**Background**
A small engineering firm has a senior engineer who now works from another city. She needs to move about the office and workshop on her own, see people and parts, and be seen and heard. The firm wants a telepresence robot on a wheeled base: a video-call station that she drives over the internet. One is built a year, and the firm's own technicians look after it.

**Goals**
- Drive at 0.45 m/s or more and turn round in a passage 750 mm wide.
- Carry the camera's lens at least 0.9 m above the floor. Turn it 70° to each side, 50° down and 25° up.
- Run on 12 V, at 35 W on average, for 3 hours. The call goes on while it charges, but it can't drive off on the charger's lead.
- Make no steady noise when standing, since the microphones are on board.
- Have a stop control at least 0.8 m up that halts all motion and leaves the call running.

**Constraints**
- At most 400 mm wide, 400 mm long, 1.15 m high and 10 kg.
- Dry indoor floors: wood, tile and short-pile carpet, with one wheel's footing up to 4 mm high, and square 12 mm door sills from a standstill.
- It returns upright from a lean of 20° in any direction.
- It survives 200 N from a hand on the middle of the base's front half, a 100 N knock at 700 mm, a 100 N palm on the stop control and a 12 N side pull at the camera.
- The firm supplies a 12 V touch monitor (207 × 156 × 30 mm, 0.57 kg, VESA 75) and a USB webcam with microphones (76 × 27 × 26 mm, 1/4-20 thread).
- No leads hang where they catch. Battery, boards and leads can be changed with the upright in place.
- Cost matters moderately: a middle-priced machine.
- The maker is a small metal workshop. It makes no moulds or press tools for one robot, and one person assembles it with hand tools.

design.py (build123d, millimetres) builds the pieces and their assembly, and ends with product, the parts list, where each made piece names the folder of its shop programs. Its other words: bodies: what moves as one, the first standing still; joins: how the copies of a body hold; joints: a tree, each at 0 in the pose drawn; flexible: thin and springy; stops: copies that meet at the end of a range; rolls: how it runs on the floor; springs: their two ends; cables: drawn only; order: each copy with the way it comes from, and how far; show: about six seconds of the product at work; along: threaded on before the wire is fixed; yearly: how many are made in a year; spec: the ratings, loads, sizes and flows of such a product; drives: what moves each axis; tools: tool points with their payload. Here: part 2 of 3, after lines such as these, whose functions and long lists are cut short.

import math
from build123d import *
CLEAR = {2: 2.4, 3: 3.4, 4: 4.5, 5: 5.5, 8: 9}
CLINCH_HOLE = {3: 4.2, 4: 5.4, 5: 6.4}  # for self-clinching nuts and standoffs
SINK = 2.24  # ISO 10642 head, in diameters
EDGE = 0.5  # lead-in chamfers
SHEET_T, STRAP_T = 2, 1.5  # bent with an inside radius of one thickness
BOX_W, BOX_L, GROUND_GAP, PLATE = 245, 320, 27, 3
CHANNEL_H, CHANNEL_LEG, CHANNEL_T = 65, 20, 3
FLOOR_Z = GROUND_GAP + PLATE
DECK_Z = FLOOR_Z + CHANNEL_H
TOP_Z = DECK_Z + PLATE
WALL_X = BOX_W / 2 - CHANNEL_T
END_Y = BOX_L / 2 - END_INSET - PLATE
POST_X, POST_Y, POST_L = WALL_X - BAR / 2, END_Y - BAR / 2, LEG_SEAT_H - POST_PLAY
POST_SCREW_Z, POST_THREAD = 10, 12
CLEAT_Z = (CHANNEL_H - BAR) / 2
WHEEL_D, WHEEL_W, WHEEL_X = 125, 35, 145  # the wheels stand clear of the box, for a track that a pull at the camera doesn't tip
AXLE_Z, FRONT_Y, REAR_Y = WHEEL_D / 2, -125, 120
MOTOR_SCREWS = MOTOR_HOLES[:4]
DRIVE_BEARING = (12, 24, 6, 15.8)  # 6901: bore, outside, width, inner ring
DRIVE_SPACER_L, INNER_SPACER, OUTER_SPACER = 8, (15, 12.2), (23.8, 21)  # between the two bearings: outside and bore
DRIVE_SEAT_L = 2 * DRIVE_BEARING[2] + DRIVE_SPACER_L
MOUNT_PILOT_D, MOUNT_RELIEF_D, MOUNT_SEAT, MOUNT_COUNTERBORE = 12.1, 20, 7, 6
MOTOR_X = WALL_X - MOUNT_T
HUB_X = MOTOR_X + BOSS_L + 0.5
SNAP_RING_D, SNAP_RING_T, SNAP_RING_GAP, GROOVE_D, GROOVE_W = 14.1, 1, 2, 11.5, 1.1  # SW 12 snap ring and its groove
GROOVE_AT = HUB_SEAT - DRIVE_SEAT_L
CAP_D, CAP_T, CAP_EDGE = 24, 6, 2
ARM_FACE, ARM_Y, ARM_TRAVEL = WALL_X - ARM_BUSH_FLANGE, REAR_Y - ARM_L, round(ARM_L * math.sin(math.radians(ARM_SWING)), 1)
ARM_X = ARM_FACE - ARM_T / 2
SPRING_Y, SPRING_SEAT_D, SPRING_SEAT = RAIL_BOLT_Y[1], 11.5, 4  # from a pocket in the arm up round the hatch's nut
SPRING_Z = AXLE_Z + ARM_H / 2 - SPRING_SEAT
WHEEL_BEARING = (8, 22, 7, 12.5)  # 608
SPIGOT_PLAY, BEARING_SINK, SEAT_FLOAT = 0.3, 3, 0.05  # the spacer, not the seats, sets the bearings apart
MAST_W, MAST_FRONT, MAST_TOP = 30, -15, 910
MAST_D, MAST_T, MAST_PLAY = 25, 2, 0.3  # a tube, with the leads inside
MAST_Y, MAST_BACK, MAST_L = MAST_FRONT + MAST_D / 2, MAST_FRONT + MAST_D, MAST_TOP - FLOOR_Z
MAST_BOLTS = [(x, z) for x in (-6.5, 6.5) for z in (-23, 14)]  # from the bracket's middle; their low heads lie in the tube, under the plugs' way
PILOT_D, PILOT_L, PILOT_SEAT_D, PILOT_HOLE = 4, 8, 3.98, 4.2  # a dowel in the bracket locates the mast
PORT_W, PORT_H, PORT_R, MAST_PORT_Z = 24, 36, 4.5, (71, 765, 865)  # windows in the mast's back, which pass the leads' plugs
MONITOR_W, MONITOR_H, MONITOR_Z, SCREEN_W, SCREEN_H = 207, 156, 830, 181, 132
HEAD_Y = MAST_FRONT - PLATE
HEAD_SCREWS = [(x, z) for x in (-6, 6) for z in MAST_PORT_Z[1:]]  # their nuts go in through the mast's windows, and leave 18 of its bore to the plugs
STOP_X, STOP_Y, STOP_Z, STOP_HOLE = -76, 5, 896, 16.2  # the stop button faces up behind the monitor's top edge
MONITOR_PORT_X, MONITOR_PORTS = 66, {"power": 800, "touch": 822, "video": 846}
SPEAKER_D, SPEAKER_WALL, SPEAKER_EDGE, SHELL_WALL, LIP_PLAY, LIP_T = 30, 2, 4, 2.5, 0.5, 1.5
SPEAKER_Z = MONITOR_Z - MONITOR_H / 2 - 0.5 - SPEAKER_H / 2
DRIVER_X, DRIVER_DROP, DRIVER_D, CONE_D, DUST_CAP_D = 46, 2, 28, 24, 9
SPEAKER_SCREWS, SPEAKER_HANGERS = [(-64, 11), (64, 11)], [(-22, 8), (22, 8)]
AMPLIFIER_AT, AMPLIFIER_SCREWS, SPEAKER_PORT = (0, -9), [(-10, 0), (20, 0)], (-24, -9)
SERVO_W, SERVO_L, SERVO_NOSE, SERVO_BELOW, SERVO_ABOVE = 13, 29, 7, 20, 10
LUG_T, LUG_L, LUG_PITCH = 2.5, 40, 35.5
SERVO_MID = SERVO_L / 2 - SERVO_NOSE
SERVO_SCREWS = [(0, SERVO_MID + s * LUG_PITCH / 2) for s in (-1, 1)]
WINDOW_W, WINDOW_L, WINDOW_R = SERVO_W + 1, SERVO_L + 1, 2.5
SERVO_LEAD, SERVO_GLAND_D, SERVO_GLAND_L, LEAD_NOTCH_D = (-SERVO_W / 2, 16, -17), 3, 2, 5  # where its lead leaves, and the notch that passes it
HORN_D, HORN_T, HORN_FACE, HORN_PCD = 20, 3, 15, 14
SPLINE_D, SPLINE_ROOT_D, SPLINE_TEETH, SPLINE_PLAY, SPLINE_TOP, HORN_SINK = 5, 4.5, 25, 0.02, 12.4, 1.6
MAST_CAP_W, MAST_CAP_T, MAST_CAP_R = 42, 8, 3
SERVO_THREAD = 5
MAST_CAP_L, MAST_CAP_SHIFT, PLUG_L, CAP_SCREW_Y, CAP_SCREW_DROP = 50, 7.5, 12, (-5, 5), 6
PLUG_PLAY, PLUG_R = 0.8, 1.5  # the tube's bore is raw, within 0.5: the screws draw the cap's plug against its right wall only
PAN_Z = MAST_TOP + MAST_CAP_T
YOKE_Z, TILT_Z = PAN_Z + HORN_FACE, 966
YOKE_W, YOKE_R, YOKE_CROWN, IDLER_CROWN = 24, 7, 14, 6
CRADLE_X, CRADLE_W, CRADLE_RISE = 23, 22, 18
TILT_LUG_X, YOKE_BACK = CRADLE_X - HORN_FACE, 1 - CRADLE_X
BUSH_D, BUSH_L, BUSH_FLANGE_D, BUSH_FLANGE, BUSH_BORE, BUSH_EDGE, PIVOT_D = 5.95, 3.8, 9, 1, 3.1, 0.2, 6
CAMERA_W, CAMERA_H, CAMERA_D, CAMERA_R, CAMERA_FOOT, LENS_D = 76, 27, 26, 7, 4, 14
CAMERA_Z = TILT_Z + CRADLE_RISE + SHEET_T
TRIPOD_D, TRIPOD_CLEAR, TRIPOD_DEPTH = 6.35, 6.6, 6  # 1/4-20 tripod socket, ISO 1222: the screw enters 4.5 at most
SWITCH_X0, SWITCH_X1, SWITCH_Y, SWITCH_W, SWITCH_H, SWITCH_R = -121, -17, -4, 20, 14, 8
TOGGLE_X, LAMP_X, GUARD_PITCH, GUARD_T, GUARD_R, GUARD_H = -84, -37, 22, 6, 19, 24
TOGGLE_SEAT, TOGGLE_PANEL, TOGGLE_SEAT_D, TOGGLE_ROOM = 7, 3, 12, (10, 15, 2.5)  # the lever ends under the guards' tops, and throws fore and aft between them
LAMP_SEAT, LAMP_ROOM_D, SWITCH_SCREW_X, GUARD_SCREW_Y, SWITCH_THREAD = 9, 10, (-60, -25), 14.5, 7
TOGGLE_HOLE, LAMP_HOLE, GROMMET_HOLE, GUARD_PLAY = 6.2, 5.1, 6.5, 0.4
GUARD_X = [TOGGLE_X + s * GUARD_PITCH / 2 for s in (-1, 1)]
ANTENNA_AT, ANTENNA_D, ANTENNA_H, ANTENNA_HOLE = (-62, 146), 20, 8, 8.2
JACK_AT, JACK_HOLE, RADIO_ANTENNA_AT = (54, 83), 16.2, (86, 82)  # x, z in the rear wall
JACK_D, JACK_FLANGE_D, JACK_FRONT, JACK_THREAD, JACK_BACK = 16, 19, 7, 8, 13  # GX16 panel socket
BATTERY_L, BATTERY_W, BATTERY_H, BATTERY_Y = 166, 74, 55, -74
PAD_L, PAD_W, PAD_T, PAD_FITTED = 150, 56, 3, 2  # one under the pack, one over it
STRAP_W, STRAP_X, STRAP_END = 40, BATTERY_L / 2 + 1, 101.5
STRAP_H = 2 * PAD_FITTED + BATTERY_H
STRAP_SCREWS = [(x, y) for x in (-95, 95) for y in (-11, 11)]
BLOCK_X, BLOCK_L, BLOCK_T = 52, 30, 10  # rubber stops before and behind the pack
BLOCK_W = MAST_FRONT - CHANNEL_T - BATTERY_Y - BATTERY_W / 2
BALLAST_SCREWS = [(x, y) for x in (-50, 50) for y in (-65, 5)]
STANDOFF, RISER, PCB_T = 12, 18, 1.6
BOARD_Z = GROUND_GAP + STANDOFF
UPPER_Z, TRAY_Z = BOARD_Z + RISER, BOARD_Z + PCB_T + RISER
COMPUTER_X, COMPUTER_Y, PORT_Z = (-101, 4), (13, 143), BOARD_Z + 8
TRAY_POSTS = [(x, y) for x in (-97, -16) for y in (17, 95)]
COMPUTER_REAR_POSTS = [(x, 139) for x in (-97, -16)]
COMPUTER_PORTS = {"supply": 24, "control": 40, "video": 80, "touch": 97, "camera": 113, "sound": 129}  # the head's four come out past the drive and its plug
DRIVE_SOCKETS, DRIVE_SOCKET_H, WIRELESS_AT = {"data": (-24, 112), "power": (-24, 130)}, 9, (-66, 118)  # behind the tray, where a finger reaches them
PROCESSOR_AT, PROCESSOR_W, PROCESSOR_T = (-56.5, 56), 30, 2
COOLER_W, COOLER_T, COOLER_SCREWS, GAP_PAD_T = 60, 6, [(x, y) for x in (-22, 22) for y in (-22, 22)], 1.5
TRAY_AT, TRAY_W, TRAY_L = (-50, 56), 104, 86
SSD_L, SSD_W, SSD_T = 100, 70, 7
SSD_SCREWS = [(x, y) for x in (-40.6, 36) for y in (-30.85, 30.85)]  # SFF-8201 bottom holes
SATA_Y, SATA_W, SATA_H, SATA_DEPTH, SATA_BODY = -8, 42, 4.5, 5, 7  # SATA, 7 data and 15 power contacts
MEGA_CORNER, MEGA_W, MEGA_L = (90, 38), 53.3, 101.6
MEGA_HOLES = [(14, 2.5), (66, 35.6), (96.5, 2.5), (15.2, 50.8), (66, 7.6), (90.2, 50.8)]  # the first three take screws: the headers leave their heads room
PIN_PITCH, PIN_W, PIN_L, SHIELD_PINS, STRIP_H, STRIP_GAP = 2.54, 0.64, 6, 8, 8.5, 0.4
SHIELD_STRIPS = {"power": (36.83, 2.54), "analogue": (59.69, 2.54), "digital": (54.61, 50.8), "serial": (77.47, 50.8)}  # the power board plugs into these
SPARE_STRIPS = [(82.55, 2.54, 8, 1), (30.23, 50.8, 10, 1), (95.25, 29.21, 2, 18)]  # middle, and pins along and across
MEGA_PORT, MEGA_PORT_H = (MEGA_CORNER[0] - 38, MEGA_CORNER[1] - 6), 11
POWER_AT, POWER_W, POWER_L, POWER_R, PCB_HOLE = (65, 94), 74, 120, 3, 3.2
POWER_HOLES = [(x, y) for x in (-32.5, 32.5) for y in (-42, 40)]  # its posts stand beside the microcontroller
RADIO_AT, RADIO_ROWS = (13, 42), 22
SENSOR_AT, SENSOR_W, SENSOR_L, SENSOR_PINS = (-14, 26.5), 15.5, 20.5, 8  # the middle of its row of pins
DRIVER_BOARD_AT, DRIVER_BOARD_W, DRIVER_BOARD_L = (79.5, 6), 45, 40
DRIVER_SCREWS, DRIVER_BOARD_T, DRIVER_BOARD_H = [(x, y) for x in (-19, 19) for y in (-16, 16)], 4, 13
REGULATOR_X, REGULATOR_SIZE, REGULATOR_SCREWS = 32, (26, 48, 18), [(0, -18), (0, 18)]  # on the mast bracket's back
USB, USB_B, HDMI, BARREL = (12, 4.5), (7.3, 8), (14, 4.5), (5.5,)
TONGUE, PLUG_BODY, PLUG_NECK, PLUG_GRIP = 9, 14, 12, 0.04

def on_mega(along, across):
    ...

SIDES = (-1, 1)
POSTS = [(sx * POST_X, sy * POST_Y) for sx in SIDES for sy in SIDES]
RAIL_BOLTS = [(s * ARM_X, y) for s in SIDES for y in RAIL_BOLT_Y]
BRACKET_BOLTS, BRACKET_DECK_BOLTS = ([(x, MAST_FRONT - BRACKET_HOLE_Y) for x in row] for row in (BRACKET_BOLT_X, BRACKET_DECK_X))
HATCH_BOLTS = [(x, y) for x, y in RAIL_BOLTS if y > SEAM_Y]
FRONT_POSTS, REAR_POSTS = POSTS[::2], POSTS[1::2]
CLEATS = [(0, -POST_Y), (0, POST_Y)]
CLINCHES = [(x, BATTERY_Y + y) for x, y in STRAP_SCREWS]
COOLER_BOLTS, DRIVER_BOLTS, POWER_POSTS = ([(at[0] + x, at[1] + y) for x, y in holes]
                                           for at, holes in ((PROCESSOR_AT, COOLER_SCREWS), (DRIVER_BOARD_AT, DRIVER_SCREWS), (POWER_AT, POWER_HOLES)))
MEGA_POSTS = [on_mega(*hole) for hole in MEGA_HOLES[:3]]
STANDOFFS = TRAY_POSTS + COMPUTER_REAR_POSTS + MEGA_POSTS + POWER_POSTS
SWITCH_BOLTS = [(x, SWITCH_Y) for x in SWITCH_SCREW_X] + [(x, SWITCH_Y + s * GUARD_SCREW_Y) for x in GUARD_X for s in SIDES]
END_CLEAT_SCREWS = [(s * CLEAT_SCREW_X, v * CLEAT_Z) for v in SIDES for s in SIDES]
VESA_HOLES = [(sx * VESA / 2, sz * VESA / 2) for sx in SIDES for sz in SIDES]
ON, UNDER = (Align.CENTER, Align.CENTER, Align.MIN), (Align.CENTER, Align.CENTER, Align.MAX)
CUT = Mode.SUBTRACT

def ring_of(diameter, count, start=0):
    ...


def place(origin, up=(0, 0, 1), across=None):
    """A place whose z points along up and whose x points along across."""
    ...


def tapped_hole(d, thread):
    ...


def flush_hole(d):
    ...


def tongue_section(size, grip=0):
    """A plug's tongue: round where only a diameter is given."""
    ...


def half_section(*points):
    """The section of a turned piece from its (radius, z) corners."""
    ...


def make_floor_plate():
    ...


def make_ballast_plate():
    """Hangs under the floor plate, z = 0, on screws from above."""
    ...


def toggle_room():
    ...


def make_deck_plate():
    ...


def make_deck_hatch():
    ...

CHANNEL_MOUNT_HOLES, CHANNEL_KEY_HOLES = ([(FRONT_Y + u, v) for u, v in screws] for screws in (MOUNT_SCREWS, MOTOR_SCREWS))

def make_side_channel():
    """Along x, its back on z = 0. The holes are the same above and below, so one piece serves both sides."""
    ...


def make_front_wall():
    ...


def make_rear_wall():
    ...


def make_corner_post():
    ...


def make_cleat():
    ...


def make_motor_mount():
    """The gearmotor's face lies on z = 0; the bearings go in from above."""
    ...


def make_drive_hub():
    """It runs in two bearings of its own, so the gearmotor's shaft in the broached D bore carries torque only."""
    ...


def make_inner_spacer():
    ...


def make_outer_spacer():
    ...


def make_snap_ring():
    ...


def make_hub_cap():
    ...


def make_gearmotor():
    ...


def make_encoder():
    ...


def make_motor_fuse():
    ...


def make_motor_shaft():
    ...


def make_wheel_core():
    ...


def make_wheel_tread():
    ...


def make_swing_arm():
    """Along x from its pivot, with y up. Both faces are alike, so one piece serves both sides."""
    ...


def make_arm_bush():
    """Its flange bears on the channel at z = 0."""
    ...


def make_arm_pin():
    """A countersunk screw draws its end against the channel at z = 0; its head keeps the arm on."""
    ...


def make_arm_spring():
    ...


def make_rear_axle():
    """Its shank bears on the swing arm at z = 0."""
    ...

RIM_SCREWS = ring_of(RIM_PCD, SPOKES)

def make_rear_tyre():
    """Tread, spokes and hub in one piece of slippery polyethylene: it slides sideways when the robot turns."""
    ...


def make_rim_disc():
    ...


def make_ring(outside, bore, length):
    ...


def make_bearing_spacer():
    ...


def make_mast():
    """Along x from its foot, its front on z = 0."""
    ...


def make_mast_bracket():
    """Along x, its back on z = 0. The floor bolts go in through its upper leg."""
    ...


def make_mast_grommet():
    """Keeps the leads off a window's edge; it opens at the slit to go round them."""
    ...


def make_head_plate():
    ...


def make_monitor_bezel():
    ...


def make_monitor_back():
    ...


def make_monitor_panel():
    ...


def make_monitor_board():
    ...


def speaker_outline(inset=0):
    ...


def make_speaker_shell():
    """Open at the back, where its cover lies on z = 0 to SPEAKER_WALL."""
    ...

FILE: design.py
def make_speaker_back():
    with BuildPart() as back:
        extrude(speaker_outline(), amount=SPEAKER_WALL)
        extrude(speaker_outline(SHELL_WALL + LIP_PLAY), amount=SPEAKER_WALL + LIP_T)
        extrude(Plane.XY.offset(SPEAKER_WALL) * speaker_outline(SHELL_WALL + LIP_PLAY + LIP_T), amount=LIP_T, mode=CUT)
        with Locations(*SPEAKER_SCREWS, *SPEAKER_HANGERS):
            Hole(CLEAR[3] / 2)
        with Locations(AMPLIFIER_AT), Locations(*AMPLIFIER_SCREWS):
            Cylinder(2.8, TONGUE + 2, align=ON)
            with Locations((0, 0, TONGUE + 2)):
                Hole(0.85, 7)
        with Locations(SPEAKER_PORT):
            Box(USB[0] + 3, USB[1] + 3, 3 * SPEAKER_WALL, mode=CUT)
    return back.part


def make_speaker_driver():
    """Its gasket lies on z = 0."""
    with BuildPart() as driver:
        revolve(half_section((0, -4), (DUST_CAP_D / 2, -4), (CONE_D / 2 - 2, -0.5), (CONE_D / 2 - 1, 0.5), (CONE_D / 2 - 0.2, 0), (DRIVER_D / 2, 0),
                             (DRIVER_D / 2, -2.5), (9, -8), (9, -14), (0, -14)), Axis.Z)
    return driver.part


def make_dust_cap():
    with BuildPart() as cap:
        with Locations((0, 0, -4)):
            Cylinder(DUST_CAP_D / 2, 4, align=ON)
        fillet(cap.edges().sort_by(Axis.Z)[-1], 3.5)
    return cap.part


def make_amplifier():
    """Its board lies on the bosses, with the USB socket toward the back."""
    x = SPEAKER_PORT[0] - AMPLIFIER_AT[0]
    with BuildPart() as board:
        with Locations((0, 0, TONGUE + 2)):
            Box(62, 16, PCB_T, align=ON)
            with Locations((5, 0)):
                Box(10, 8, 4, align=ON)
            with Locations(*AMPLIFIER_SCREWS):
                Hole(1.2)
        with Locations((x, 0)):
            Box(USB[0] + 2, USB[1] + 2, TONGUE + 2, align=ON)
            Box(*USB, TONGUE, align=ON, mode=CUT)
    return board.part


# ---------------------------------------------------------------- pan and tilt

def servo_window():
    with BuildSketch() as window:
        with Locations((0, SERVO_MID)):
            RectangleRounded(WINDOW_W, WINDOW_L, WINDOW_R)
        with Locations((-WINDOW_W / 2, SERVO_LEAD[1])):
            Circle(LEAD_NOTCH_D / 2)
    return window.sketch


def mast_cap_outline():
    with BuildSketch() as outline:
        with Locations((0, MAST_CAP_SHIFT)):
            RectangleRounded(MAST_CAP_W, MAST_CAP_L, MAST_CAP_R)
    return outline.sketch


def mast_plug_outline():
    with BuildSketch() as outline, Locations((PLUG_PLAY / 2, 0)):
        RectangleRounded(MAST_W - 2 * MAST_T - PLUG_PLAY, MAST_D - 2 * MAST_T - PLUG_PLAY, PLUG_R)
    return outline.sketch


def make_mast_cap():
    """Lies on the mast at z = 0, round the pan axis; its plug goes down into the tube."""
    with BuildPart() as cap:
        extrude(mast_cap_outline(), amount=MAST_CAP_T)
        extrude(mast_plug_outline(), amount=-PLUG_L)
        chamfer(cap.edges().group_by(Axis.Z)[0], EDGE)
        extrude(servo_window(), amount=PLUG_L, both=True, mode=CUT)
        with Locations((0, 0, MAST_CAP_T)), Locations(*SERVO_SCREWS):
            tapped_hole(2, SERVO_THREAD)
        with Locations(*[place((0, y, -CAP_SCREW_DROP), (1, 0, 0)) for y in CAP_SCREW_Y]):
            Cylinder(1.5, MAST_W / 2, align=ON, mode=CUT)
    return cap.part


def make_servo():
    """The output's axis is z; the lugs lie on z = 0."""
    with BuildPart() as servo:
        with BuildSketch(Plane.XY.offset(-SERVO_BELOW)), Locations((0, SERVO_MID)):
            RectangleRounded(SERVO_W, SERVO_L, 1.5)
        extrude(amount=SERVO_BELOW + SERVO_ABOVE - 3)
        with BuildSketch(), Locations((0, SERVO_MID)):
            RectangleRounded(SERVO_W, LUG_L, 1.5)
        extrude(amount=LUG_T)
        Cylinder(SERVO_W / 2 - 0.3, SERVO_ABOVE, align=ON)
        with Locations((0, SERVO_NOSE)):
            Cylinder(3.5, SERVO_ABOVE - 1, align=ON)
        with Locations(place(SERVO_LEAD, (-1, 0, 0))):
            Cylinder(SERVO_GLAND_D / 2, SERVO_GLAND_L, align=ON)
        with Locations(*SERVO_SCREWS):
            Hole(1.1)
        with Locations((0, 0, SERVO_ABOVE)):
            Hole(SPLINE_D / 2 + 0.03, 7.2)
    return servo.part


def spline_section(play=0):
    tips, roots = ring_of(SPLINE_D + play, SPLINE_TEETH), ring_of(SPLINE_ROOT_D + play, SPLINE_TEETH, 180 / SPLINE_TEETH)
    with BuildSketch() as section:
        Polygon(*[corner for tooth in zip(tips, roots) for corner in tooth], align=None)
    return section.sketch


def make_servo_spline():
    with BuildPart() as spline:
        with Locations((0, 0, SERVO_ABOVE)):
            Cylinder(SPLINE_D / 2, 7, align=UNDER)
        extrude(Plane.XY.offset(SERVO_ABOVE) * spline_section(), amount=SPLINE_TOP - SERVO_ABOVE)
        with Locations((0, 0, SPLINE_TOP)):
            Hole(1, 6)
    return spline.part


def make_servo_horn():
    with BuildPart() as horn:
        with Locations((0, 0, HORN_FACE)):
            Cylinder(HORN_D / 2, HORN_T, align=UNDER)
            Cylinder(4.5, HORN_FACE - SERVO_ABOVE - 0.3, align=UNDER)
            CounterBoreHole(1.1, 2.3, HORN_SINK)
            with PolarLocations(HORN_PCD / 2, 4):
                Hole(1)
        extrude(spline_section(SPLINE_PLAY), amount=SPLINE_TOP, mode=CUT)
    return horn.part


TILT_RISE = TILT_Z - YOKE_Z
HORN_SCREWS = ring_of(HORN_PCD, 4)[1:]


def u_section(left, right, depth):
    """Sheet bent to a U that opens upward; left and right are its outer faces, and its underside lies on z = 0."""
    with BuildSketch(Plane.XZ) as section:
        with Locations(((left + right) / 2, 0)):
            RectangleRounded(right - left, 2 * depth, 2 * SHEET_T, align=(Align.CENTER, Align.MIN))
            with Locations((0, SHEET_T)):
                RectangleRounded(right - left - 2 * SHEET_T, 2 * depth, SHEET_T, align=(Align.CENTER, Align.MIN), mode=CUT)
            Rectangle(right - left, depth, align=(Align.CENTER, Align.MIN), mode=Mode.INTERSECT)
    return section.sketch


def yoke_leg(crown):
    """A leg of the yoke round the tilt axis, with y pointing down it."""
    with BuildSketch() as leg:
        with Locations((0, -crown)):
            Rectangle(YOKE_W, crown + TILT_RISE, align=(Align.CENTER, Align.MIN))
        fillet(leg.vertices().group_by(Axis.Y)[0], YOKE_R)
    return leg.sketch


def make_pan_yoke():
    """A bent U on the pan horn, z = 0: one leg takes the tilt servo, the other the idler."""
    tilt = Plane((TILT_LUG_X, 0, TILT_RISE), x_dir=(0, -1, 0), z_dir=(1, 0, 0))
    span = TILT_LUG_X - YOKE_BACK
    with BuildPart() as yoke:
        extrude(u_section(YOKE_BACK, TILT_LUG_X, TILT_RISE + YOKE_CROWN), amount=YOKE_W / 2, both=True)
        with BuildPart(mode=Mode.INTERSECT):
            extrude(tilt * yoke_leg(YOKE_CROWN), amount=-span / 2)
            extrude(tilt * yoke_leg(IDLER_CROWN), amount=-span)
        extrude(tilt * servo_window(), amount=-SHEET_T, mode=CUT)
        with Locations(tilt), Locations(*SERVO_SCREWS):
            Cylinder(1, SHEET_T, align=UNDER, mode=CUT)
        with Locations(place((YOKE_BACK, 0, TILT_RISE), (-1, 0, 0))):
            Cylinder(CLINCH_HOLE[3] / 2, SHEET_T, align=UNDER, mode=CUT)
        with Locations(*HORN_SCREWS):
            Cylinder(CLEAR[2] / 2, SHEET_T, align=ON, mode=CUT)
    return yoke.part


def make_camera_bracket():
    """A bent U, drawn on its back: the webcam stands under z = 0, and the tilt axis runs through both legs."""
    outer, axis = CRADLE_X + SHEET_T, CRADLE_RISE + SHEET_T
    with BuildPart() as bracket:
        extrude(u_section(-outer, outer, axis + CRADLE_W), amount=CRADLE_W / 2, both=True)
        with BuildSketch(Plane.YZ):
            Rectangle(CRADLE_W, axis, align=(Align.CENTER, Align.MIN))
            with Locations((0, axis)):
                Circle(CRADLE_W / 2)
        extrude(amount=outer, both=True, mode=Mode.INTERSECT)
        Hole(TRIPOD_CLEAR / 2)
        with Locations(place((0, 0, axis), (-1, 0, 0))):
            Cylinder(PIVOT_D / 2, outer, align=ON, mode=CUT)
        with Locations(place((0, 0, axis), (1, 0, 0))), Locations(*ring_of(HORN_PCD, 4)):
            Cylinder(CLEAR[2] / 2, outer, align=ON, mode=CUT)
    return bracket.part


def make_pivot_bush():
    with BuildPart() as bush:
        revolve(half_section((BUSH_BORE / 2, 0), (BUSH_D / 2 - BUSH_EDGE, 0), (BUSH_D / 2, BUSH_EDGE), (BUSH_D / 2, BUSH_L), (BUSH_FLANGE_D / 2, BUSH_L),
                             (BUSH_FLANGE_D / 2, BUSH_L + BUSH_FLANGE), (BUSH_BORE / 2, BUSH_L + BUSH_FLANGE)), Axis.Z)
    return bush.part


CAMERA_FRONT = Plane((0, -CAMERA_D / 2, CAMERA_FOOT + CAMERA_H / 2), x_dir=(1, 0, 0), z_dir=(0, -1, 0))


def make_webcam():
    """Stands on its foot at z = 0."""
    with BuildPart() as camera:
        with BuildSketch(CAMERA_FRONT):
            RectangleRounded(CAMERA_W, CAMERA_H, CAMERA_R)
        extrude(amount=-CAMERA_D)
        fillet(camera.edges().group_by(Axis.Y)[-1], CAMERA_R - 1)
        with BuildSketch():
            RectangleRounded(34, 18, 3)
        extrude(amount=CAMERA_FOOT + 2)
        with Locations(CAMERA_FRONT):
            Cylinder(LENS_D / 2, 3, align=ON)
            with Locations((0, 0, 3)):
                Hole(LENS_D / 2 - 2, 2)
        Cylinder(TRIPOD_D / 2, TRIPOD_DEPTH, align=ON, mode=CUT)
    return camera.part


def make_webcam_face():
    with BuildPart() as face:
        with BuildSketch(CAMERA_FRONT):
            RectangleRounded(CAMERA_W - 3, CAMERA_H - 3, CAMERA_R - 1.5)
            Circle(LENS_D / 2, mode=CUT)
            with GridLocations(54, 0, 2, 1), GridLocations(3, 3, 3, 4):
                Circle(0.6, mode=CUT)  # microphone holes
        extrude(amount=1.2)
    return face.part


def make_webcam_lens():
    with BuildPart() as lens:
        with Locations(CAMERA_FRONT.offset(1)):
            Cylinder(LENS_D / 2 - 2, 1.5, align=ON)
    return lens.part


# ---------------------------------------------------------------- switch bar

def switch_section(play=0):
    with BuildSketch() as section:
        Rectangle(SWITCH_W + 2 * play, SWITCH_H + play, align=(Align.CENTER, Align.MIN))
        fillet(section.vertices().group_by(Axis.Y)[-1], SWITCH_R + play)
    return section.sketch


def make_switch_bar():
    with BuildPart() as bar:
        extrude(Plane.YZ.offset(SWITCH_X0) * switch_section(), amount=SWITCH_X1 - SWITCH_X0)
        extrude(toggle_room(), amount=TOGGLE_SEAT - TOGGLE_PANEL, mode=CUT)
        with Locations((TOGGLE_X, 0, SWITCH_H)):
            CounterBoreHole(TOGGLE_HOLE / 2, TOGGLE_SEAT_D / 2, SWITCH_H - TOGGLE_SEAT)
        with Locations(place((LAMP_X, 0, 0), (0, 0, -1))):
            CounterBoreHole(LAMP_HOLE / 2, LAMP_ROOM_D / 2, LAMP_SEAT)
        with Locations(*[place((x, 0, 0), (0, 0, -1)) for x in SWITCH_SCREW_X]):
            tapped_hole(3, SWITCH_THREAD)
    return bar.part


def guard_outline():
    with BuildSketch() as outline:
        with Locations((0, GUARD_H - GUARD_R)):
            Circle(GUARD_R)
        split(bisect_by=Plane.XZ.offset(GUARD_R - GUARD_H), keep=Keep.BOTTOM)
        Rectangle(2 * GUARD_R, GUARD_H - GUARD_R, align=(Align.CENTER, Align.MIN))
        add(switch_section(GUARD_PLAY), mode=CUT)
    return outline.sketch


def make_switch_guard():
    with BuildPart() as guard:
        extrude(guard_outline(), amount=GUARD_T)
        with Locations(*[place((s * GUARD_SCREW_Y, 0, GUARD_T / 2), (0, -1, 0)) for s in SIDES]):
            tapped_hole(3, SWITCH_THREAD)
    return guard.part


def make_toggle():
    with BuildPart() as toggle:
        with Locations((0, 0, -TOGGLE_PANEL)):
            Box(8, 13, 10, align=UNDER)
            Box(0.8, 10, 15, align=UNDER)
            Cylinder(3, 8, align=ON)
        with Locations((0, 0, 5)):
            Cone(1.35, 1.6, 8.2, align=ON)
        with Locations((0, 0, 13.15)):
            Sphere(1.6)
    return toggle.part


def make_lamp():
    with BuildPart() as lamp:
        Cylinder(2.5, 8.6, align=ON)
        fillet(lamp.edges().sort_by(Axis.Z)[-1], 2.4)
        Cylinder(2.9, 1, align=ON)
        Box(3, 0.5, 4, align=UNDER)
    return lamp.part


def make_lamp_grommet():
    """Its groove takes the deck, from z = 0."""
    bore, waist, lip, high = 1.5, GROMMET_HOLE / 2, GROMMET_HOLE / 2 + 1, 1.2
    with BuildPart() as grommet:
        revolve(half_section((bore, -high), (lip, -high), (lip, 0), (waist, 0), (waist, PLATE), (lip, PLATE), (lip, PLATE + high), (bore, PLATE + high)), Axis.Z)
    return grommet.part


def make_antenna():
    with BuildPart() as antenna:
        Cylinder(ANTENNA_D / 2, ANTENNA_H, align=ON)
        fillet(antenna.edges().sort_by(Axis.Z)[-1], ANTENNA_H - 2)
        Cylinder(4, 9, align=UNDER)
    return antenna.part


def make_stop_button():
    with BuildPart() as body:
        Cylinder(10, 3, align=ON)
        Cylinder(8, 26, align=UNDER)
    return body.part


def make_stop_head():
    with BuildPart() as head:
        with Locations((0, 0, 9)):
            Cylinder(12, 8, align=ON)
            fillet(head.edges().sort_by(Axis.Z)[-1], 5)
            Cylinder(6, 6, align=UNDER)
    return head.part


def make_jack():  # GX16: only the charger's keyed plug fits
    with BuildPart() as jack:
        Cylinder(JACK_FLANGE_D / 2, 2, align=ON)
        Cylinder(JACK_D / 2, JACK_FRONT, align=ON)
        Cylinder(JACK_D / 2, JACK_THREAD, align=UNDER)
        Cylinder(5.5, JACK_BACK, align=UNDER)
        with Locations((0, 0, JACK_FRONT)):
            Hole(6.4, JACK_FRONT + 3)
        with Locations((0, 0, -3)), PolarLocations(3.5, 3):
            Cylinder(1, JACK_FRONT, align=ON)
    return jack.part


# ---------------------------------------------------------------- battery and boards

def make_battery():  # twelve 26700 cells lying fore and aft in two layers, with end boards and protection board, in shrink sleeve
    with BuildPart() as pack:
        Box(BATTERY_L, BATTERY_W, BATTERY_H, align=ON)
        fillet(pack.edges().filter_by(Axis.Y), 6)
        fillet(pack.edges().group_by(Axis.Y)[0] + pack.edges().group_by(Axis.Y)[-1], 2)
    return pack.part


def make_battery_stop():
    with BuildPart() as block:
        with BuildSketch():
            RectangleRounded(BLOCK_L, BLOCK_W, 2)
        extrude(amount=BLOCK_T)
    return block.part


def make_battery_pad():
    with BuildPart() as pad:
        with BuildSketch():
            RectangleRounded(PAD_L, PAD_W, 12)
        extrude(amount=PAD_T)
    return pad.part


def make_battery_strap():
    with BuildPart() as strap:
        with BuildSketch(Plane.XZ) as section:
            Rectangle(2 * STRAP_END, STRAP_T, align=(Align.CENTER, Align.MIN))
            Rectangle(2 * (STRAP_X + STRAP_T), STRAP_H + STRAP_T, align=(Align.CENTER, Align.MIN))
            Rectangle(2 * STRAP_X, STRAP_H, align=(Align.CENTER, Align.MIN), mode=CUT)
            for x, z, r in ((STRAP_X, 0, 2 * STRAP_T), (STRAP_X + STRAP_T, STRAP_T, STRAP_T), (STRAP_X, STRAP_H, STRAP_T), (STRAP_X + STRAP_T, STRAP_H + STRAP_T, 2 * STRAP_T)):
                fillet([v for v in section.vertices() if math.dist((abs(v.X), v.Y), (x, z)) < 0.01], r)
        extrude(amount=STRAP_W / 2, both=True)
        with Locations(*STRAP_SCREWS):
            Hole(CLEAR[4] / 2)
    return strap.part


def make_drive_tray():
    with BuildPart() as tray:
        with BuildSketch():
            RectangleRounded(TRAY_W, TRAY_L, 4)
            RectangleRounded(56, 44, 6, mode=CUT)
            with Locations(*SSD_SCREWS, *[(x - TRAY_AT[0], y - TRAY_AT[1]) for x, y in TRAY_POSTS]):
                Circle(CLEAR[3] / 2, mode=CUT)
        extrude(amount=SHEET_T)
    return tray.part


SATA = place((SSD_L / 2, SATA_Y, SATA_H / 2 + 0.5), (1, 0, 0))


def make_ssd():
    with BuildPart() as drive:
        Box(SSD_L, SSD_W, SSD_T, align=ON)
        with Locations(SATA):
            Box(SATA_W, SATA_H, SATA_DEPTH, align=UNDER, mode=CUT)
        with Locations(*SSD_SCREWS):
            Cylinder(1.5, 4, align=ON, mode=CUT)
    return drive.part


def make_sata_plug():
    """Its tongue points down; the data and power leads leave along x."""
    with BuildPart() as plug:
        Box(SATA_W + 2, SATA_H + 1, SATA_BODY, align=ON)
        extrude(tongue_section((SATA_W, SATA_H), PLUG_GRIP), amount=-SATA_DEPTH)
    return plug.part


def make_computer():
    """In the robot's x and y."""
    (x0, x1), (y0, y1) = COMPUTER_X, COMPUTER_Y
    with BuildPart() as board:
        with Locations((x0, y0)):
            Box(x1 - x0, y1 - y0, PCB_T, align=Align.MIN)
        with Locations(PROCESSOR_AT):
            Box(PROCESSOR_W, PROCESSOR_W, PROCESSOR_T, align=UNDER)
        with Locations((-58, 38), (-58, 72)):
            Box(62, 28, 7, align=ON)  # memory
        with Locations(WIRELESS_AT):
            Box(50, 28, 7, align=ON)  # wireless card
        with Locations(*DRIVE_SOCKETS.values()):
            Box(6, 15, DRIVE_SOCKET_H, align=ON)  # the drive's SATA data socket and its 5 V supply socket
        for name, y in COMPUTER_PORTS.items():
            size, port = {"supply": BARREL, "video": HDMI}.get(name, USB), place((x1, y, PORT_Z - BOARD_Z), (1, 0, 0))
            with Locations(port):
                Box(size[0] + 2.5, 13, TONGUE + 4, align=UNDER)
            extrude(port * tongue_section(size), amount=-TONGUE, mode=CUT)
        with Locations(*TRAY_POSTS, *COMPUTER_REAR_POSTS):
            Hole(PCB_HOLE / 2)
    return board.part


def make_heat_sink():
    with BuildPart() as sink:
        with BuildSketch():
            RectangleRounded(COOLER_W, COOLER_W, 4)
        extrude(amount=COOLER_T)
        with Locations(*[(x, y, COOLER_T) for x, y in COOLER_SCREWS]):
            flush_hole(3)
    return sink.part


def make_gap_pad():
    with BuildPart() as pad:
        Box(PROCESSOR_W, PROCESSOR_W, GAP_PAD_T, align=ON)
    return pad.part


def make_microcontroller():
    """In the robot's x and y."""
    x, y = MEGA_CORNER
    with BuildPart() as board:
        with Locations((x - MEGA_W, y)):
            Box(MEGA_W, MEGA_L, PCB_T, align=Align.MIN)
        for along, across, pins, rows in [(*at, SHIELD_PINS, 1) for at in SHIELD_STRIPS.values()] + SPARE_STRIPS:
            with Locations((*on_mega(along, across), PCB_T)):
                Box(rows * PIN_PITCH, pins * PIN_PITCH, STRIP_H, align=ON)  # pin sockets
        with Locations(*[(*on_mega(*at), PCB_T + STRIP_H) for at in SHIELD_STRIPS.values()]), GridLocations(0, PIN_PITCH, 1, SHIELD_PINS):
            Box(1, 1, PIN_L, align=UNDER, mode=CUT)
        with Locations((x - 26, y + 50)):
            Box(16, 16, 3, align=ON)  # processor
        with Locations((x - 7.6, y + 4.7, PCB_T)):
            Box(9, 13, MEGA_PORT_H, align=ON)  # supply socket
        port = place((*MEGA_PORT, PCB_T + MEGA_PORT_H / 2), (0, -1, 0), (0, 0, 1))
        with Locations(port):
            Box(MEGA_PORT_H, 12, 16, align=UNDER)  # USB type B
        extrude(port * tongue_section(USB_B), amount=-TONGUE, mode=CUT)
        with Locations(*[on_mega(*hole) for hole in MEGA_HOLES]):
            Hole(PCB_HOLE / 2)
    return board.part


def make_shield_header():
    """Hangs under the power board, z = 0."""
    stack = RISER - PCB_T - STRIP_H - STRIP_GAP
    with BuildPart() as header:
        Box(PIN_PITCH, SHIELD_PINS * PIN_PITCH, stack, align=UNDER)
        with GridLocations(0, PIN_PITCH, 1, SHIELD_PINS):
            Box(PIN_W, PIN_W, stack + PIN_L, align=UNDER)
    return header.part


def make_power_board():
    with BuildPart() as board:
        with BuildSketch():
            RectangleRounded(POWER_W, POWER_L, POWER_R)
            with Locations(*POWER_HOLES):
                Circle(PCB_HOLE / 2, mode=CUT)
        extrude(amount=PCB_T)
    return board.part


def make_radio():
    with BuildPart() as radio:
        with GridLocations(RADIO_ROWS, 0, 2, 1):
            Box(2, 20, 6, align=ON)
        with BuildSketch(Plane.XY.offset(6)) as outline:
            with Locations((0, 2.5)):
                Rectangle(24.4, 27.6)
            chamfer(outline.vertices().group_by(Axis.Y)[-1], 6)
        extrude(amount=1)
        with Locations((0, 0, 7)):
            Box(16, 16, 2, align=ON)
    return radio.part


def make_tilt_sensor():
    """It stands on the pin header along its edge."""
    with BuildPart() as sensor:
        Box(PIN_PITCH, SENSOR_PINS * PIN_PITCH, PIN_PITCH, align=ON)
        with Locations(((SENSOR_W - PIN_PITCH) / 2, 0, PIN_PITCH)):
            Box(SENSOR_W, SENSOR_L, PCB_T, align=ON)
            Box(4, 4, PCB_T + 1, align=ON)
    return sensor.part


def make_motor_controller():
    """A board on a heat spreader, which lies on the floor plate."""
    with BuildPart() as board:
        Box(DRIVER_BOARD_W, DRIVER_BOARD_L, DRIVER_BOARD_T, align=ON)
        with GridLocations(36, 0, 2, 1):
            Box(8, 14, DRIVER_BOARD_H, align=ON)  # motor terminals
        with Locations((0, -15)):
            Box(24, 8, DRIVER_BOARD_H, align=ON)  # supply and signal terminals
        with Locations((0, 5)):
            Box(22, 24, 7, align=ON)  # bridges
        with Locations(*DRIVER_SCREWS):
            Hole(PCB_HOLE / 2)
    return board.part


def make_regulator():
    width, length, height = REGULATOR_SIZE
    with BuildPart() as case:
        Box(width, length, height, align=ON)
        with Locations((0, 0, height)), GridLocations(0, 4, 1, 7):
            Box(width, 2, 4, align=UNDER, mode=CUT)
        with Locations(*REGULATOR_SCREWS):
            Cylinder(1.5, 7, align=ON, mode=CUT)
    return case.part


def make_plug(size):
    """An angled plug: its tongue points down, and its lead leaves along y."""
    with BuildPart() as plug:
        Box(size[0] + 3, 10, PLUG_BODY, align=ON)
        fillet(plug.edges().filter_by(Axis.Y).group_by(Axis.Z)[-1], 2)
        extrude(tongue_section(size, PLUG_GRIP), amount=-TONGUE)
        with Locations(place((0, 0, TONGUE), (0, 1, 0))):
            Cylinder(3.2, PLUG_NECK, align=ON)
    return plug.part


# ---------------------------------------------------------------- standard parts

def key_socket(across, depth, top):
    with BuildSketch(Plane.XY.offset(top)) as socket:
        RegularPolygon(across / 2, 6, major_radius=False)
    extrude(socket.sketch, amount=-depth, mode=CUT)


def make_cap_screw(d, length):
    head, key = {3: (5.5, 2.5), 4: (7, 3)}[d]
    with BuildPart() as screw:
        Cylinder(head / 2, d, align=ON)
        chamfer(screw.edges().sort_by(Axis.Z)[-1], d / 10)
        Cylinder(d / 2, length, align=UNDER)
        key_socket(key, 0.55 * d, d)
    return screw.part


def make_button_screw(d, length):
    head, key, high = 1.9 * d, {3: 2, 4: 2.5, 5: 3, TRIPOD_D: 4}[d], 0.55 * d
    with BuildPart() as screw:
        with BuildSketch(Plane.XZ):
            with BuildLine():
                Polyline((0.39 * d, high), (0, high), (0, -length), (d / 2, -length), (d / 2, 0), (head / 2, 0), (head / 2, 0.08 * d))
                RadiusArc((head / 2, 0.08 * d), (0.39 * d, high), -0.9 * d)
            make_face()
        revolve(axis=Axis.Z)
        key_socket(key, 0.33 * d, high)
    return screw.part


def make_flush_screw(d, length):
    with BuildPart() as screw:
        revolve(half_section((0, 0), (SINK * d / 2, 0), (d / 2, (1 - SINK) * d / 2), (d / 2, -length), (0, -length)), Axis.Z)
        key_socket({3: 2, 4: 2.5, 8: 5}[d], 0.44 * d, 0)
    return screw.part


def make_pan_screw(d, length):
    head, high = {2: (4, 1.6), 2.2: (4.2, 1.8), 2.9: (5.5, 2.4), 3: (5.6, 2.4)}[d]
    with BuildPart() as screw:
        Cylinder(head / 2, high, align=ON)
        fillet(screw.edges().sort_by(Axis.Z)[-1], high / 2)
        Cylinder(d / 2, length, align=UNDER)
        with Locations((0, 0, high)), PolarLocations(0, 2, angular_range=180):
            Box(head / 2, d / 5, high / 2, align=UNDER, mode=CUT)
    return screw.part


def make_nut(d, across, high, collar=0):
    with BuildPart() as nut:
        with BuildSketch():
            RegularPolygon(across / 2, 6, major_radius=False)
        extrude(amount=high)
        if collar:
            with Locations((0, 0, high)):
                Cone(0.47 * across, 0.4 * across, collar, align=ON)
        Hole(d / 2)
    return nut.part


def make_dowel(d, length):
    with BuildPart() as dowel:
        Cylinder(d / 2, length, align=ON)
        chamfer(dowel.edges().filter_by(GeomType.CIRCLE), d / 10)
    return dowel.part


def make_riser():
    with BuildPart() as riser:
        with BuildSketch():
            RegularPolygon(2.5, 6, major_radius=False)
        extrude(amount=RISER)
        Cylinder(1.5, 6, align=UNDER)
        with Locations((0, 0, RISER)):
            Hole(1.5, 7)
    return riser.part


def make_clinch_nut(d):
    body, high = {3: (6.3, 1.5), 4: (7.9, 2), 5: (8.7, 2)}[d]
    with BuildPart() as nut:
        Cylinder(body / 2, high, align=ON)
        Cylinder(CLINCH_HOLE[d] / 2, 0.9, align=UNDER)
        Hole(d / 2)
    return nut.part


def bearing_rings(bore, outside, width, inner):
    """The inner ring, and the outer ring with the shields."""
    rings = []
    for small, large, edge in ((bore, inner, 0), (inner + 0.1, outside, -1)):
        with BuildPart() as ring:
            add(make_ring(large, small, width))
            chamfer(ring.edges().filter_by(GeomType.CIRCLE).group_by(SortBy.RADIUS)[edge], 0.3)
        rings.append(ring.part)
    return rings


# ---------------------------------------------------------------- places

UP, DOWN, LEFT, RIGHT, FORE, AFT = (0, 0, 1), (0, 0, -1), (-1, 0, 0), (1, 0, 0), (0, -1, 0), (0, 1, 0)


def on_axle(s, y, x, u=0, v=0, way=1):
    """On side s, x out from the middle, at u and v from the axle at y; z points outward, or inward for way -1."""
    return place((s * x, y + u, AXLE_Z + s * v), (s * way, 0, 0))


def facing(x, y, z, way=FORE):
    return place((x, y, z), way)


def under_floor(points):
    return [place((x, y, GROUND_GAP), DOWN) for x, y in points]


def at_height(points, z, way=UP):
    return [place((x, y, z), way) for x, y in points]


MONITOR = facing(0, HEAD_Y, MONITOR_Z)
SPEAKER = facing(0, HEAD_Y, SPEAKER_Z)
DRIVERS = [SPEAKER * Pos(s * DRIVER_X, -DRIVER_DROP, SPEAKER_D - SPEAKER_WALL) for s in SIDES]

PAN_SERVO = place((0, MAST_Y, PAN_Z))
TILT_SERVO = place((TILT_LUG_X, MAST_Y, TILT_Z), RIGHT, FORE)
SERVOS = (PAN_SERVO, TILT_SERVO)
CAMERA = place((0, MAST_Y, CAMERA_Z))
REAR_FACE = END_Y + PLATE
STOP = place((STOP_X, STOP_Y, STOP_Z))
BRACKET = facing(0, MAST_FRONT, AXLE_Z)
REGULATOR = facing(REGULATOR_X, MAST_FRONT, AXLE_Z, AFT)
SSD_Z = TRAY_Z + SHEET_T
SATA_PLUG = place((*TRAY_AT, SSD_Z)) * SATA
BLOCKS = [(s * BLOCK_X, BATTERY_Y + way * (BATTERY_W + BLOCK_W) / 2, z) for way, z in ((-1, FLOOR_Z), (1, FLOOR_Z + CHANNEL_T)) for s in SIDES]


def computer_plug(name):
    return place((COMPUTER_X[1], COMPUTER_PORTS[name], PORT_Z), RIGHT)


def monitor_plug(name):
    return place((MONITOR_PORT_X, HEAD_Y, MONITOR_PORTS[name]), AFT, DOWN)


MEGA_PLUG = place((*MEGA_PORT, BOARD_Z + PCB_T + MEGA_PORT_H / 2), FORE, UP)
SPEAKER_PLUG = place((SPEAKER_PORT[0], HEAD_Y, SPEAKER_Z + SPEAKER_PORT[1]), AFT, LEFT)

if __name__ == "__main__":
    side_channel, corner_post, cleat, mast_grommet = make_side_channel(), make_corner_post(), make_cleat(), make_mast_grommet()
    motor_mount, gearmotor, encoder, motor_shaft = make_motor_mount(), make_gearmotor(), make_encoder(), make_motor_shaft()
    drive_hub, hub_cap, wheel_core, wheel_tread = make_drive_hub(), make_hub_cap(), make_wheel_core(), make_wheel_tread()
    inner_spacer, outer_spacer, snap_ring, motor_fuse = make_inner_spacer(), make_outer_spacer(), make_snap_ring(), make_motor_fuse()
    rear_axle, rear_tyre, rim_disc, bearing_spacer = make_rear_axle(), make_rear_tyre(), make_rim_disc(), make_bearing_spacer()
    swing_arm, arm_bush, arm_pin, arm_spring = make_swing_arm(), make_arm_bush(), make_arm_pin(), make_arm_spring()
    drive_inner, drive_outer = bearing_rings(*DRIVE_BEARING)
    wheel_inner, wheel_outer = bearing_rings(*WHEEL_BEARING)
    servo, spline, horn = make_servo(), make_servo_spline(), make_servo_horn()
    speaker_driver, dust_cap, switch_guard, antenna = make_speaker_driver(), make_dust_cap(), make_switch_guard(), make_antenna()
    battery_pad, battery_stop, shield_header = make_battery_pad(), make_battery_stop(), make_shield_header()
    usb_plug, hdmi_plug, barrel_plug = make_plug(USB), make_plug(HDMI), make_plug(BARREL)
    m2x5, m3x5, m3x6 = make_pan_screw(2, 5), make_pan_screw(3, 5), make_pan_screw(3, 6)
    m3x8, m3x10, m4x10, m4x14, m5x8 = (make_button_screw(*size) for size in ((3, 8), (3, 10), (4, 10), (4, 14), (5, 8)))
    m3x10_cap, m4x8_cap, m4x10_cap, m4x16_cap = (make_cap_screw(*size) for size in ((3, 10), (4, 8), (4, 10), (4, 16)))
    m3x8_flush, m3x10_flush, m3x12_flush = make_flush_screw(3, 8), make_flush_screw(3, 10), make_flush_screw(3, 12)
    m4x8_flush, m4x10_flush, m4x12_flush, m8x20_flush = (make_flush_screw(*size) for size in ((4, 8), (4, 10), (4, 12), (8, 20)))
    tapping_small, tapping_short, tapping_long = make_pan_screw(2.2, 6.5), make_pan_screw(2.9, 9.5), make_pan_screw(2.9, 13)
    m3_nut, m6_nut, m6_washer = make_nut(3, 5.5, 2.4), make_nut(6, 10, 5.2, 1.8), make_ring(12, 6.4, 1.6)
    panel_nut, m16_nut = make_nut(8, 13, 4), make_nut(16, 19, 3)
    standoff, riser = make_ring(CLINCH_HOLE[3], 3, STANDOFF), make_riser()
    m3_clinch, m4_clinch, m5_clinch = map(make_clinch_nut, (3, 4, 5))
    drive_bearing_x = (WALL_X - DRIVE_BEARING[2], WALL_X - DRIVE_SEAT_L)
    bearing_x = (WHEEL_X + BEARING_SINK, WHEEL_X + WHEEL_W - BEARING_SINK - WHEEL_BEARING[2])
    rim_faces = ((WHEEL_X, -1), (WHEEL_X + WHEEL_W, 1))

    assembly = Compound(children=[
        place((0, 0, GROUND_GAP)) * make_floor_plate(),  # Floor plate-1
        place((0, 0, GROUND_GAP)) * make_ballast_plate(),  # Ballast plate-1
        *[at * m4x8_flush for at in at_height(BALLAST_SCREWS, FLOOR_Z)],  # Ballast screw
        place((0, 0, DECK_Z)) * make_deck_plate(),  # Deck plate-1
        place((0, 0, DECK_Z)) * make_deck_hatch(),  # Deck hatch-1
        *[on_axle(s, 0, BOX_W / 2, way=-1) * side_channel for s in SIDES],  # Side channel
        facing(0, -END_Y, AXLE_Z) * make_front_wall(),  # Front wall-1
        facing(0, REAR_FACE, AXLE_Z) * make_rear_wall(),  # Rear wall-1
        *[at * corner_post for at in at_height(REAR_POSTS, AXLE_Z)],  # Corner post
        *[at * cleat for at in at_height(CLEATS, AXLE_Z - CLEAT_Z) + at_height(CLEATS, AXLE_Z + CLEAT_Z)],  # Cleat
        *[at * m4x16_cap for at in at_height(FRONT_POSTS + REAR_POSTS, TOP_Z)],  # Deck screw
        *[at * m3x12_flush for at in at_height(CLEATS, TOP_Z)],  # Deck cleat screw
        *[at * m4x10_flush for at in at_height(BRACKET_DECK_BOLTS + HATCH_BOLTS, TOP_Z)],  # Deck flush screw
        *[at * m4_clinch for at in at_height(BRACKET_DECK_BOLTS + HATCH_BOLTS, DECK_Z - CHANNEL_T, DOWN)],  # Deck nut
        *[at * m4x14 for at in under_floor(POSTS)],  # Floor screw
        *[at * m4x10 for at in under_floor(RAIL_BOLTS)],  # Rail bolt
        *[at * m4_clinch for at in at_height(RAIL_BOLTS, FLOOR_Z + CHANNEL_T)],  # Rail nut
        *[at * m3x10 for at in under_floor(CLEATS)],  # Floor cleat screw
        *[on_axle(s, 0, BOX_W / 2, u, v) * m4x10 for s in SIDES for u, v in CHANNEL_MOUNT_HOLES],  # Mount screw
        *[on_axle(s, POST_Y, BOX_W / 2, v=v * POST_SCREW_Z) * m4x10_flush for s in SIDES for v in SIDES],  # Post screw
        *[facing(s * POST_X, e * REAR_FACE, AXLE_Z, (0, e, 0)) * m4x10 for e in SIDES for s in SIDES],  # End screw
        *[facing(x, e * REAR_FACE, AXLE_Z + z, (0, e, 0)) * m3x10 for e in SIDES for x, z in END_CLEAT_SCREWS],  # End cleat screw

        *[on_axle(s, FRONT_Y, MOTOR_X) * motor_mount for s in SIDES],  # Motor mount
        *[on_axle(s, FRONT_Y, MOTOR_X) * gearmotor for s in SIDES],  # Gearmotor
        *[on_axle(s, FRONT_Y, MOTOR_X) * encoder for s in SIDES],  # Gearmotor encoder
        *[on_axle(s, FRONT_Y, MOTOR_X) * motor_shaft for s in SIDES],  # Gearmotor shaft
        *[on_axle(s, FRONT_Y, MOTOR_X) * motor_fuse for s in SIDES],  # Motor fuse
        *[on_axle(s, FRONT_Y, MOTOR_X + MOUNT_SEAT, u, v) * m3x10_cap for s in SIDES for u, v in MOTOR_SCREWS],  # Motor screw
        *[on_axle(s, FRONT_Y, x) * drive_outer for s in SIDES for x in drive_bearing_x],  # Drive bearing outer ring
        *[on_axle(s, FRONT_Y, x) * drive_inner for s in SIDES for x in drive_bearing_x],  # Drive bearing inner ring
        *[on_axle(s, FRONT_Y, drive_bearing_x[0] - DRIVE_SPACER_L) * outer_spacer for s in SIDES],  # Outer spacer
        *[on_axle(s, FRONT_Y, drive_bearing_x[0] - DRIVE_SPACER_L) * inner_spacer for s in SIDES],  # Inner spacer
        *[on_axle(s, FRONT_Y, HUB_X) * drive_hub for s in SIDES],  # Drive hub
        *[on_axle(s, FRONT_Y, HUB_X + GROOVE_AT - GROOVE_W) * snap_ring for s in SIDES],  # Snap ring
        *[on_axle(s, FRONT_Y, WHEEL_X) * wheel_core for s in SIDES],  # Wheel core
        *[on_axle(s, FRONT_Y, WHEEL_X) * wheel_tread for s in SIDES],  # Wheel tread
        *[on_axle(s, FRONT_Y, WHEEL_X + WHEEL_W) * hub_cap for s in SIDES],  # Hub cap
        *[on_axle(s, FRONT_Y, WHEEL_X + WHEEL_W + CAP_T) * m8x20_flush for s in SIDES],  # Hub screw

        *[place((s * ARM_X, ARM_Y, AXLE_Z), RIGHT) * swing_arm for s in SIDES],  # Swing arm
        *[on_axle(s, ARM_Y, WALL_X, way=-1) * arm_bush for s in SIDES],  # Arm bush
        *[on_axle(s, ARM_Y, WALL_X, way=-1) * arm_pin for s in SIDES],  # Arm pin
        *[on_axle(s, ARM_Y, BOX_W / 2) * m4x12_flush for s in SIDES],  # Arm screw
        *[place((s * ARM_X, SPRING_Y, SPRING_Z)) * arm_spring for s in SIDES],  # Arm spring
        *[on_axle(s, REAR_Y, ARM_FACE) * rear_axle for s in SIDES],  # Rear axle
        *[on_axle(s, REAR_Y, x) * wheel_outer for s in SIDES for x in bearing_x],  # Wheel bearing outer ring
        *[on_axle(s, REAR_Y, x) * wheel_inner for s in SIDES for x in bearing_x],  # Wheel bearing inner ring
        *[on_axle(s, REAR_Y, bearing_x[0] + WHEEL_BEARING[2]) * bearing_spacer for s in SIDES],  # Bearing spacer
        *[on_axle(s, REAR_Y, WHEEL_X) * rear_tyre for s in SIDES],  # Rear tyre
        *[on_axle(s, REAR_Y, x - way * PLATE, way=way) * rim_disc for s in SIDES for x, way in rim_faces],  # Rim disc
        *[on_axle(s, REAR_Y, x, u, v, way) * m3x10_flush for s in SIDES for x, way in rim_faces for u, v in RIM_SCREWS],  # Rim screw
        *[on_axle(s, REAR_Y, WHEEL_X + WHEEL_W - BEARING_SINK) * m6_washer for s in SIDES],  # Wheel washer
        *[on_axle(s, REAR_Y, WHEEL_X + WHEEL_W - BEARING_SINK + 1.6) * m6_nut for s in SIDES],  # Wheel nut

        place((0, MAST_FRONT, FLOOR_Z), AFT, UP) * make_mast(),  # Mast-1
        BRACKET * make_mast_bracket(),  # Mast bracket-1
        *[at * m4x10_cap for at in at_height(BRACKET_BOLTS, FLOOR_Z + CHANNEL_T)],  # Bracket bolt
        *[at * m4_clinch for at in under_floor(BRACKET_BOLTS)],  # Bracket nut
        BRACKET * Pos(0, 0, -MAST_T) * make_dowel(PILOT_D, PILOT_L),  # Mast pilot pin-1
        *[facing(x, MAST_FRONT + MAST_T, AXLE_Z + z, AFT) * m5x8 for x, z in MAST_BOLTS],  # Mast bolt
        *[BRACKET * Pos(x, z, CHANNEL_T) * m5_clinch for x, z in MAST_BOLTS],  # Mast nut
        *[place((0, MAST_BACK, z), AFT, LEFT) * mast_grommet for z in MAST_PORT_Z],  # Mast grommet
        REGULATOR * make_regulator(),  # Regulator-1
        *[BRACKET * Pos(REGULATOR_X + x, z, CHANNEL_T) * m3x8 for x, z in REGULATOR_SCREWS],  # Regulator screw

        *[at * standoff for at in at_height(STANDOFFS, GROUND_GAP)],  # Standoff
        *[at * m3_clinch for at in under_floor(COOLER_BOLTS + DRIVER_BOLTS)],  # Floor nut
        place((*PROCESSOR_AT, FLOOR_Z)) * make_heat_sink(),  # Computer heat sink-1
        *[at * m3x12_flush for at in at_height(COOLER_BOLTS, FLOOR_Z + COOLER_T)],  # Heat sink screw
        place((*PROCESSOR_AT, FLOOR_Z + COOLER_T)) * make_gap_pad(),  # Gap pad-1
        place((0, 0, BOARD_Z)) * make_computer(),  # Computer board-1
        place((0, 0, BOARD_Z)) * make_microcontroller(),  # Microcontroller-1
        place((*DRIVER_BOARD_AT, FLOOR_Z)) * make_motor_controller(),  # Motor controller-1
        *[at * m3x10 for at in at_height(DRIVER_BOLTS, FLOOR_Z + DRIVER_BOARD_T)],  # Controller screw
        *[at * riser for at in at_height(TRAY_POSTS, BOARD_Z + PCB_T) + at_height(POWER_POSTS, BOARD_Z)],  # Riser
        *[at * m3x6 for at in at_height(COMPUTER_REAR_POSTS + MEGA_POSTS, BOARD_Z + PCB_T)],  # Board screw
        place((*TRAY_AT, TRAY_Z)) * make_drive_tray(),  # Drive tray-1
        place((*TRAY_AT, SSD_Z)) * make_ssd(),  # Solid-state drive-1
        SATA_PLUG * make_sata_plug(),  # SATA plug-1
        *[place((TRAY_AT[0] + x, TRAY_AT[1] + y, TRAY_Z), DOWN) * m3x5 for x, y in SSD_SCREWS],  # Drive screw
        place((*POWER_AT, UPPER_Z)) * make_power_board(),  # Power board-1
        *[place((*on_mega(*at), UPPER_Z)) * shield_header for at in SHIELD_STRIPS.values()],  # Shield header
        place((*POWER_AT, UPPER_Z + PCB_T)) * Pos(*RADIO_AT) * make_radio(),  # Radio module-1
        place((*POWER_AT, UPPER_Z + PCB_T)) * Pos(*SENSOR_AT) * make_tilt_sensor(),  # Tilt sensor-1
        *[at * m3x6 for at in at_height(TRAY_POSTS, SSD_Z) + at_height(POWER_POSTS, UPPER_Z + PCB_T)],  # Riser screw
        *[place((0, BATTERY_Y, z)) * battery_pad for z in (FLOOR_Z, FLOOR_Z + STRAP_H - PAD_T)],  # Battery pad
        *[place(at) * battery_stop for at in BLOCKS],  # Battery stop
        place((0, BATTERY_Y, FLOOR_Z + PAD_FITTED)) * make_battery(),  # Battery-1
        place((0, BATTERY_Y, FLOOR_Z)) * make_battery_strap(),  # Battery strap-1
        *[at * m4_clinch for at in under_floor(CLINCHES)],  # Clinch nut
        *[at * m4x8_cap for at in at_height(CLINCHES, FLOOR_Z + STRAP_T)],  # Strap screw
        *[at * usb_plug for at in [*map(computer_plug, ("control", "sound", "camera", "touch")), monitor_plug("touch"), SPEAKER_PLUG]],  # USB plug
        MEGA_PLUG * make_plug(USB_B),  # Type B plug-1
        *[at * hdmi_plug for at in (computer_plug("video"), monitor_plug("video"))],  # HDMI plug
        *[at * barrel_plug for at in (computer_plug("supply"), monitor_plug("power"))],  # Supply plug

        place((0, SWITCH_Y, TOP_Z)) * make_switch_bar(),  # Switch bar-1
        *[place((x - GUARD_T / 2, SWITCH_Y, TOP_Z), RIGHT) * switch_guard for x in GUARD_X],  # Switch guard
        *[at * m3x8_flush for at in at_height(SWITCH_BOLTS, DECK_Z, DOWN)],  # Switch screw
        place((TOGGLE_X, SWITCH_Y, TOP_Z + TOGGLE_SEAT)) * make_toggle(),  # Main switch-1
        place((TOGGLE_X, SWITCH_Y, TOP_Z + TOGGLE_SEAT)) * make_nut(6, 8, 1.6),  # Main switch nut-1
        place((LAMP_X, SWITCH_Y, TOP_Z + LAMP_SEAT - 1)) * make_lamp(),  # Power lamp-1
        place((LAMP_X, SWITCH_Y, DECK_Z)) * make_lamp_grommet(),  # Lamp grommet-1
        *[at * antenna for at in (place((*ANTENNA_AT, TOP_Z)), facing(RADIO_ANTENNA_AT[0], REAR_FACE, RADIO_ANTENNA_AT[1], AFT))],  # Antenna
        facing(JACK_AT[0], REAR_FACE, JACK_AT[1], AFT) * make_jack(),  # Charge socket-1
        *[at * panel_nut for at in (place((*ANTENNA_AT, DECK_Z), DOWN), facing(RADIO_ANTENNA_AT[0], END_Y, RADIO_ANTENNA_AT[1]))],  # Panel nut
        facing(JACK_AT[0], END_Y, JACK_AT[1]) * m16_nut,  # Charge socket nut-1
        STOP * make_stop_button(),  # Stop button-1
        STOP * make_stop_head(),  # Stop button head-1
        place((STOP_X, STOP_Y, STOP_Z - PLATE), DOWN) * m16_nut,  # Stop button nut-1

        facing(0, MAST_FRONT, MONITOR_Z) * make_head_plate(),  # Head plate-1
        *[facing(x, HEAD_Y, z) * m3x8_flush for x, z in HEAD_SCREWS],  # Head screw
        *[facing(x, MAST_FRONT + MAST_T, z, AFT) * m3_nut for x, z in HEAD_SCREWS],  # Head nut
        MONITOR * make_monitor_bezel(),  # Monitor bezel-1
        MONITOR * make_monitor_back(),  # Monitor back-1
        MONITOR * make_monitor_panel(),  # Monitor panel-1
        MONITOR * make_monitor_board(),  # Monitor board-1
        *[facing(x, MAST_FRONT, MONITOR_Z + z, AFT) * m4x10 for x, z in VESA_HOLES],  # Monitor screw
        SPEAKER * make_speaker_shell(),  # Speaker shell-1
        SPEAKER * make_speaker_back(),  # Speaker back-1
        *[at * speaker_driver for at in DRIVERS],  # Speaker driver
        *[at * dust_cap for at in DRIVERS],  # Speaker dust cap
        SPEAKER * Pos(*AMPLIFIER_AT) * make_amplifier(),  # Amplifier-1
        *[SPEAKER * Pos(*AMPLIFIER_AT, TONGUE + 2 + PCB_T) * Pos(x, y) * tapping_small for x, y in AMPLIFIER_SCREWS],  # Amplifier screw
        *[facing(x, HEAD_Y, SPEAKER_Z + z, AFT) * tapping_short for x, z in SPEAKER_SCREWS],  # Speaker screw
        *[facing(x, MAST_FRONT, SPEAKER_Z + z, AFT) * tapping_long for x, z in SPEAKER_HANGERS],  # Hanger screw

        place((0, MAST_Y, MAST_TOP)) * make_mast_cap(),  # Mast cap-1
        *[place((MAST_W / 2, MAST_Y + y, MAST_TOP - CAP_SCREW_DROP), RIGHT) * m3x8 for y in CAP_SCREW_Y],  # Mast cap screw
        *[at * servo for at in SERVOS],  # Servo
        *[at * spline for at in SERVOS],  # Servo spline
        *[at * horn for at in SERVOS],  # Servo horn
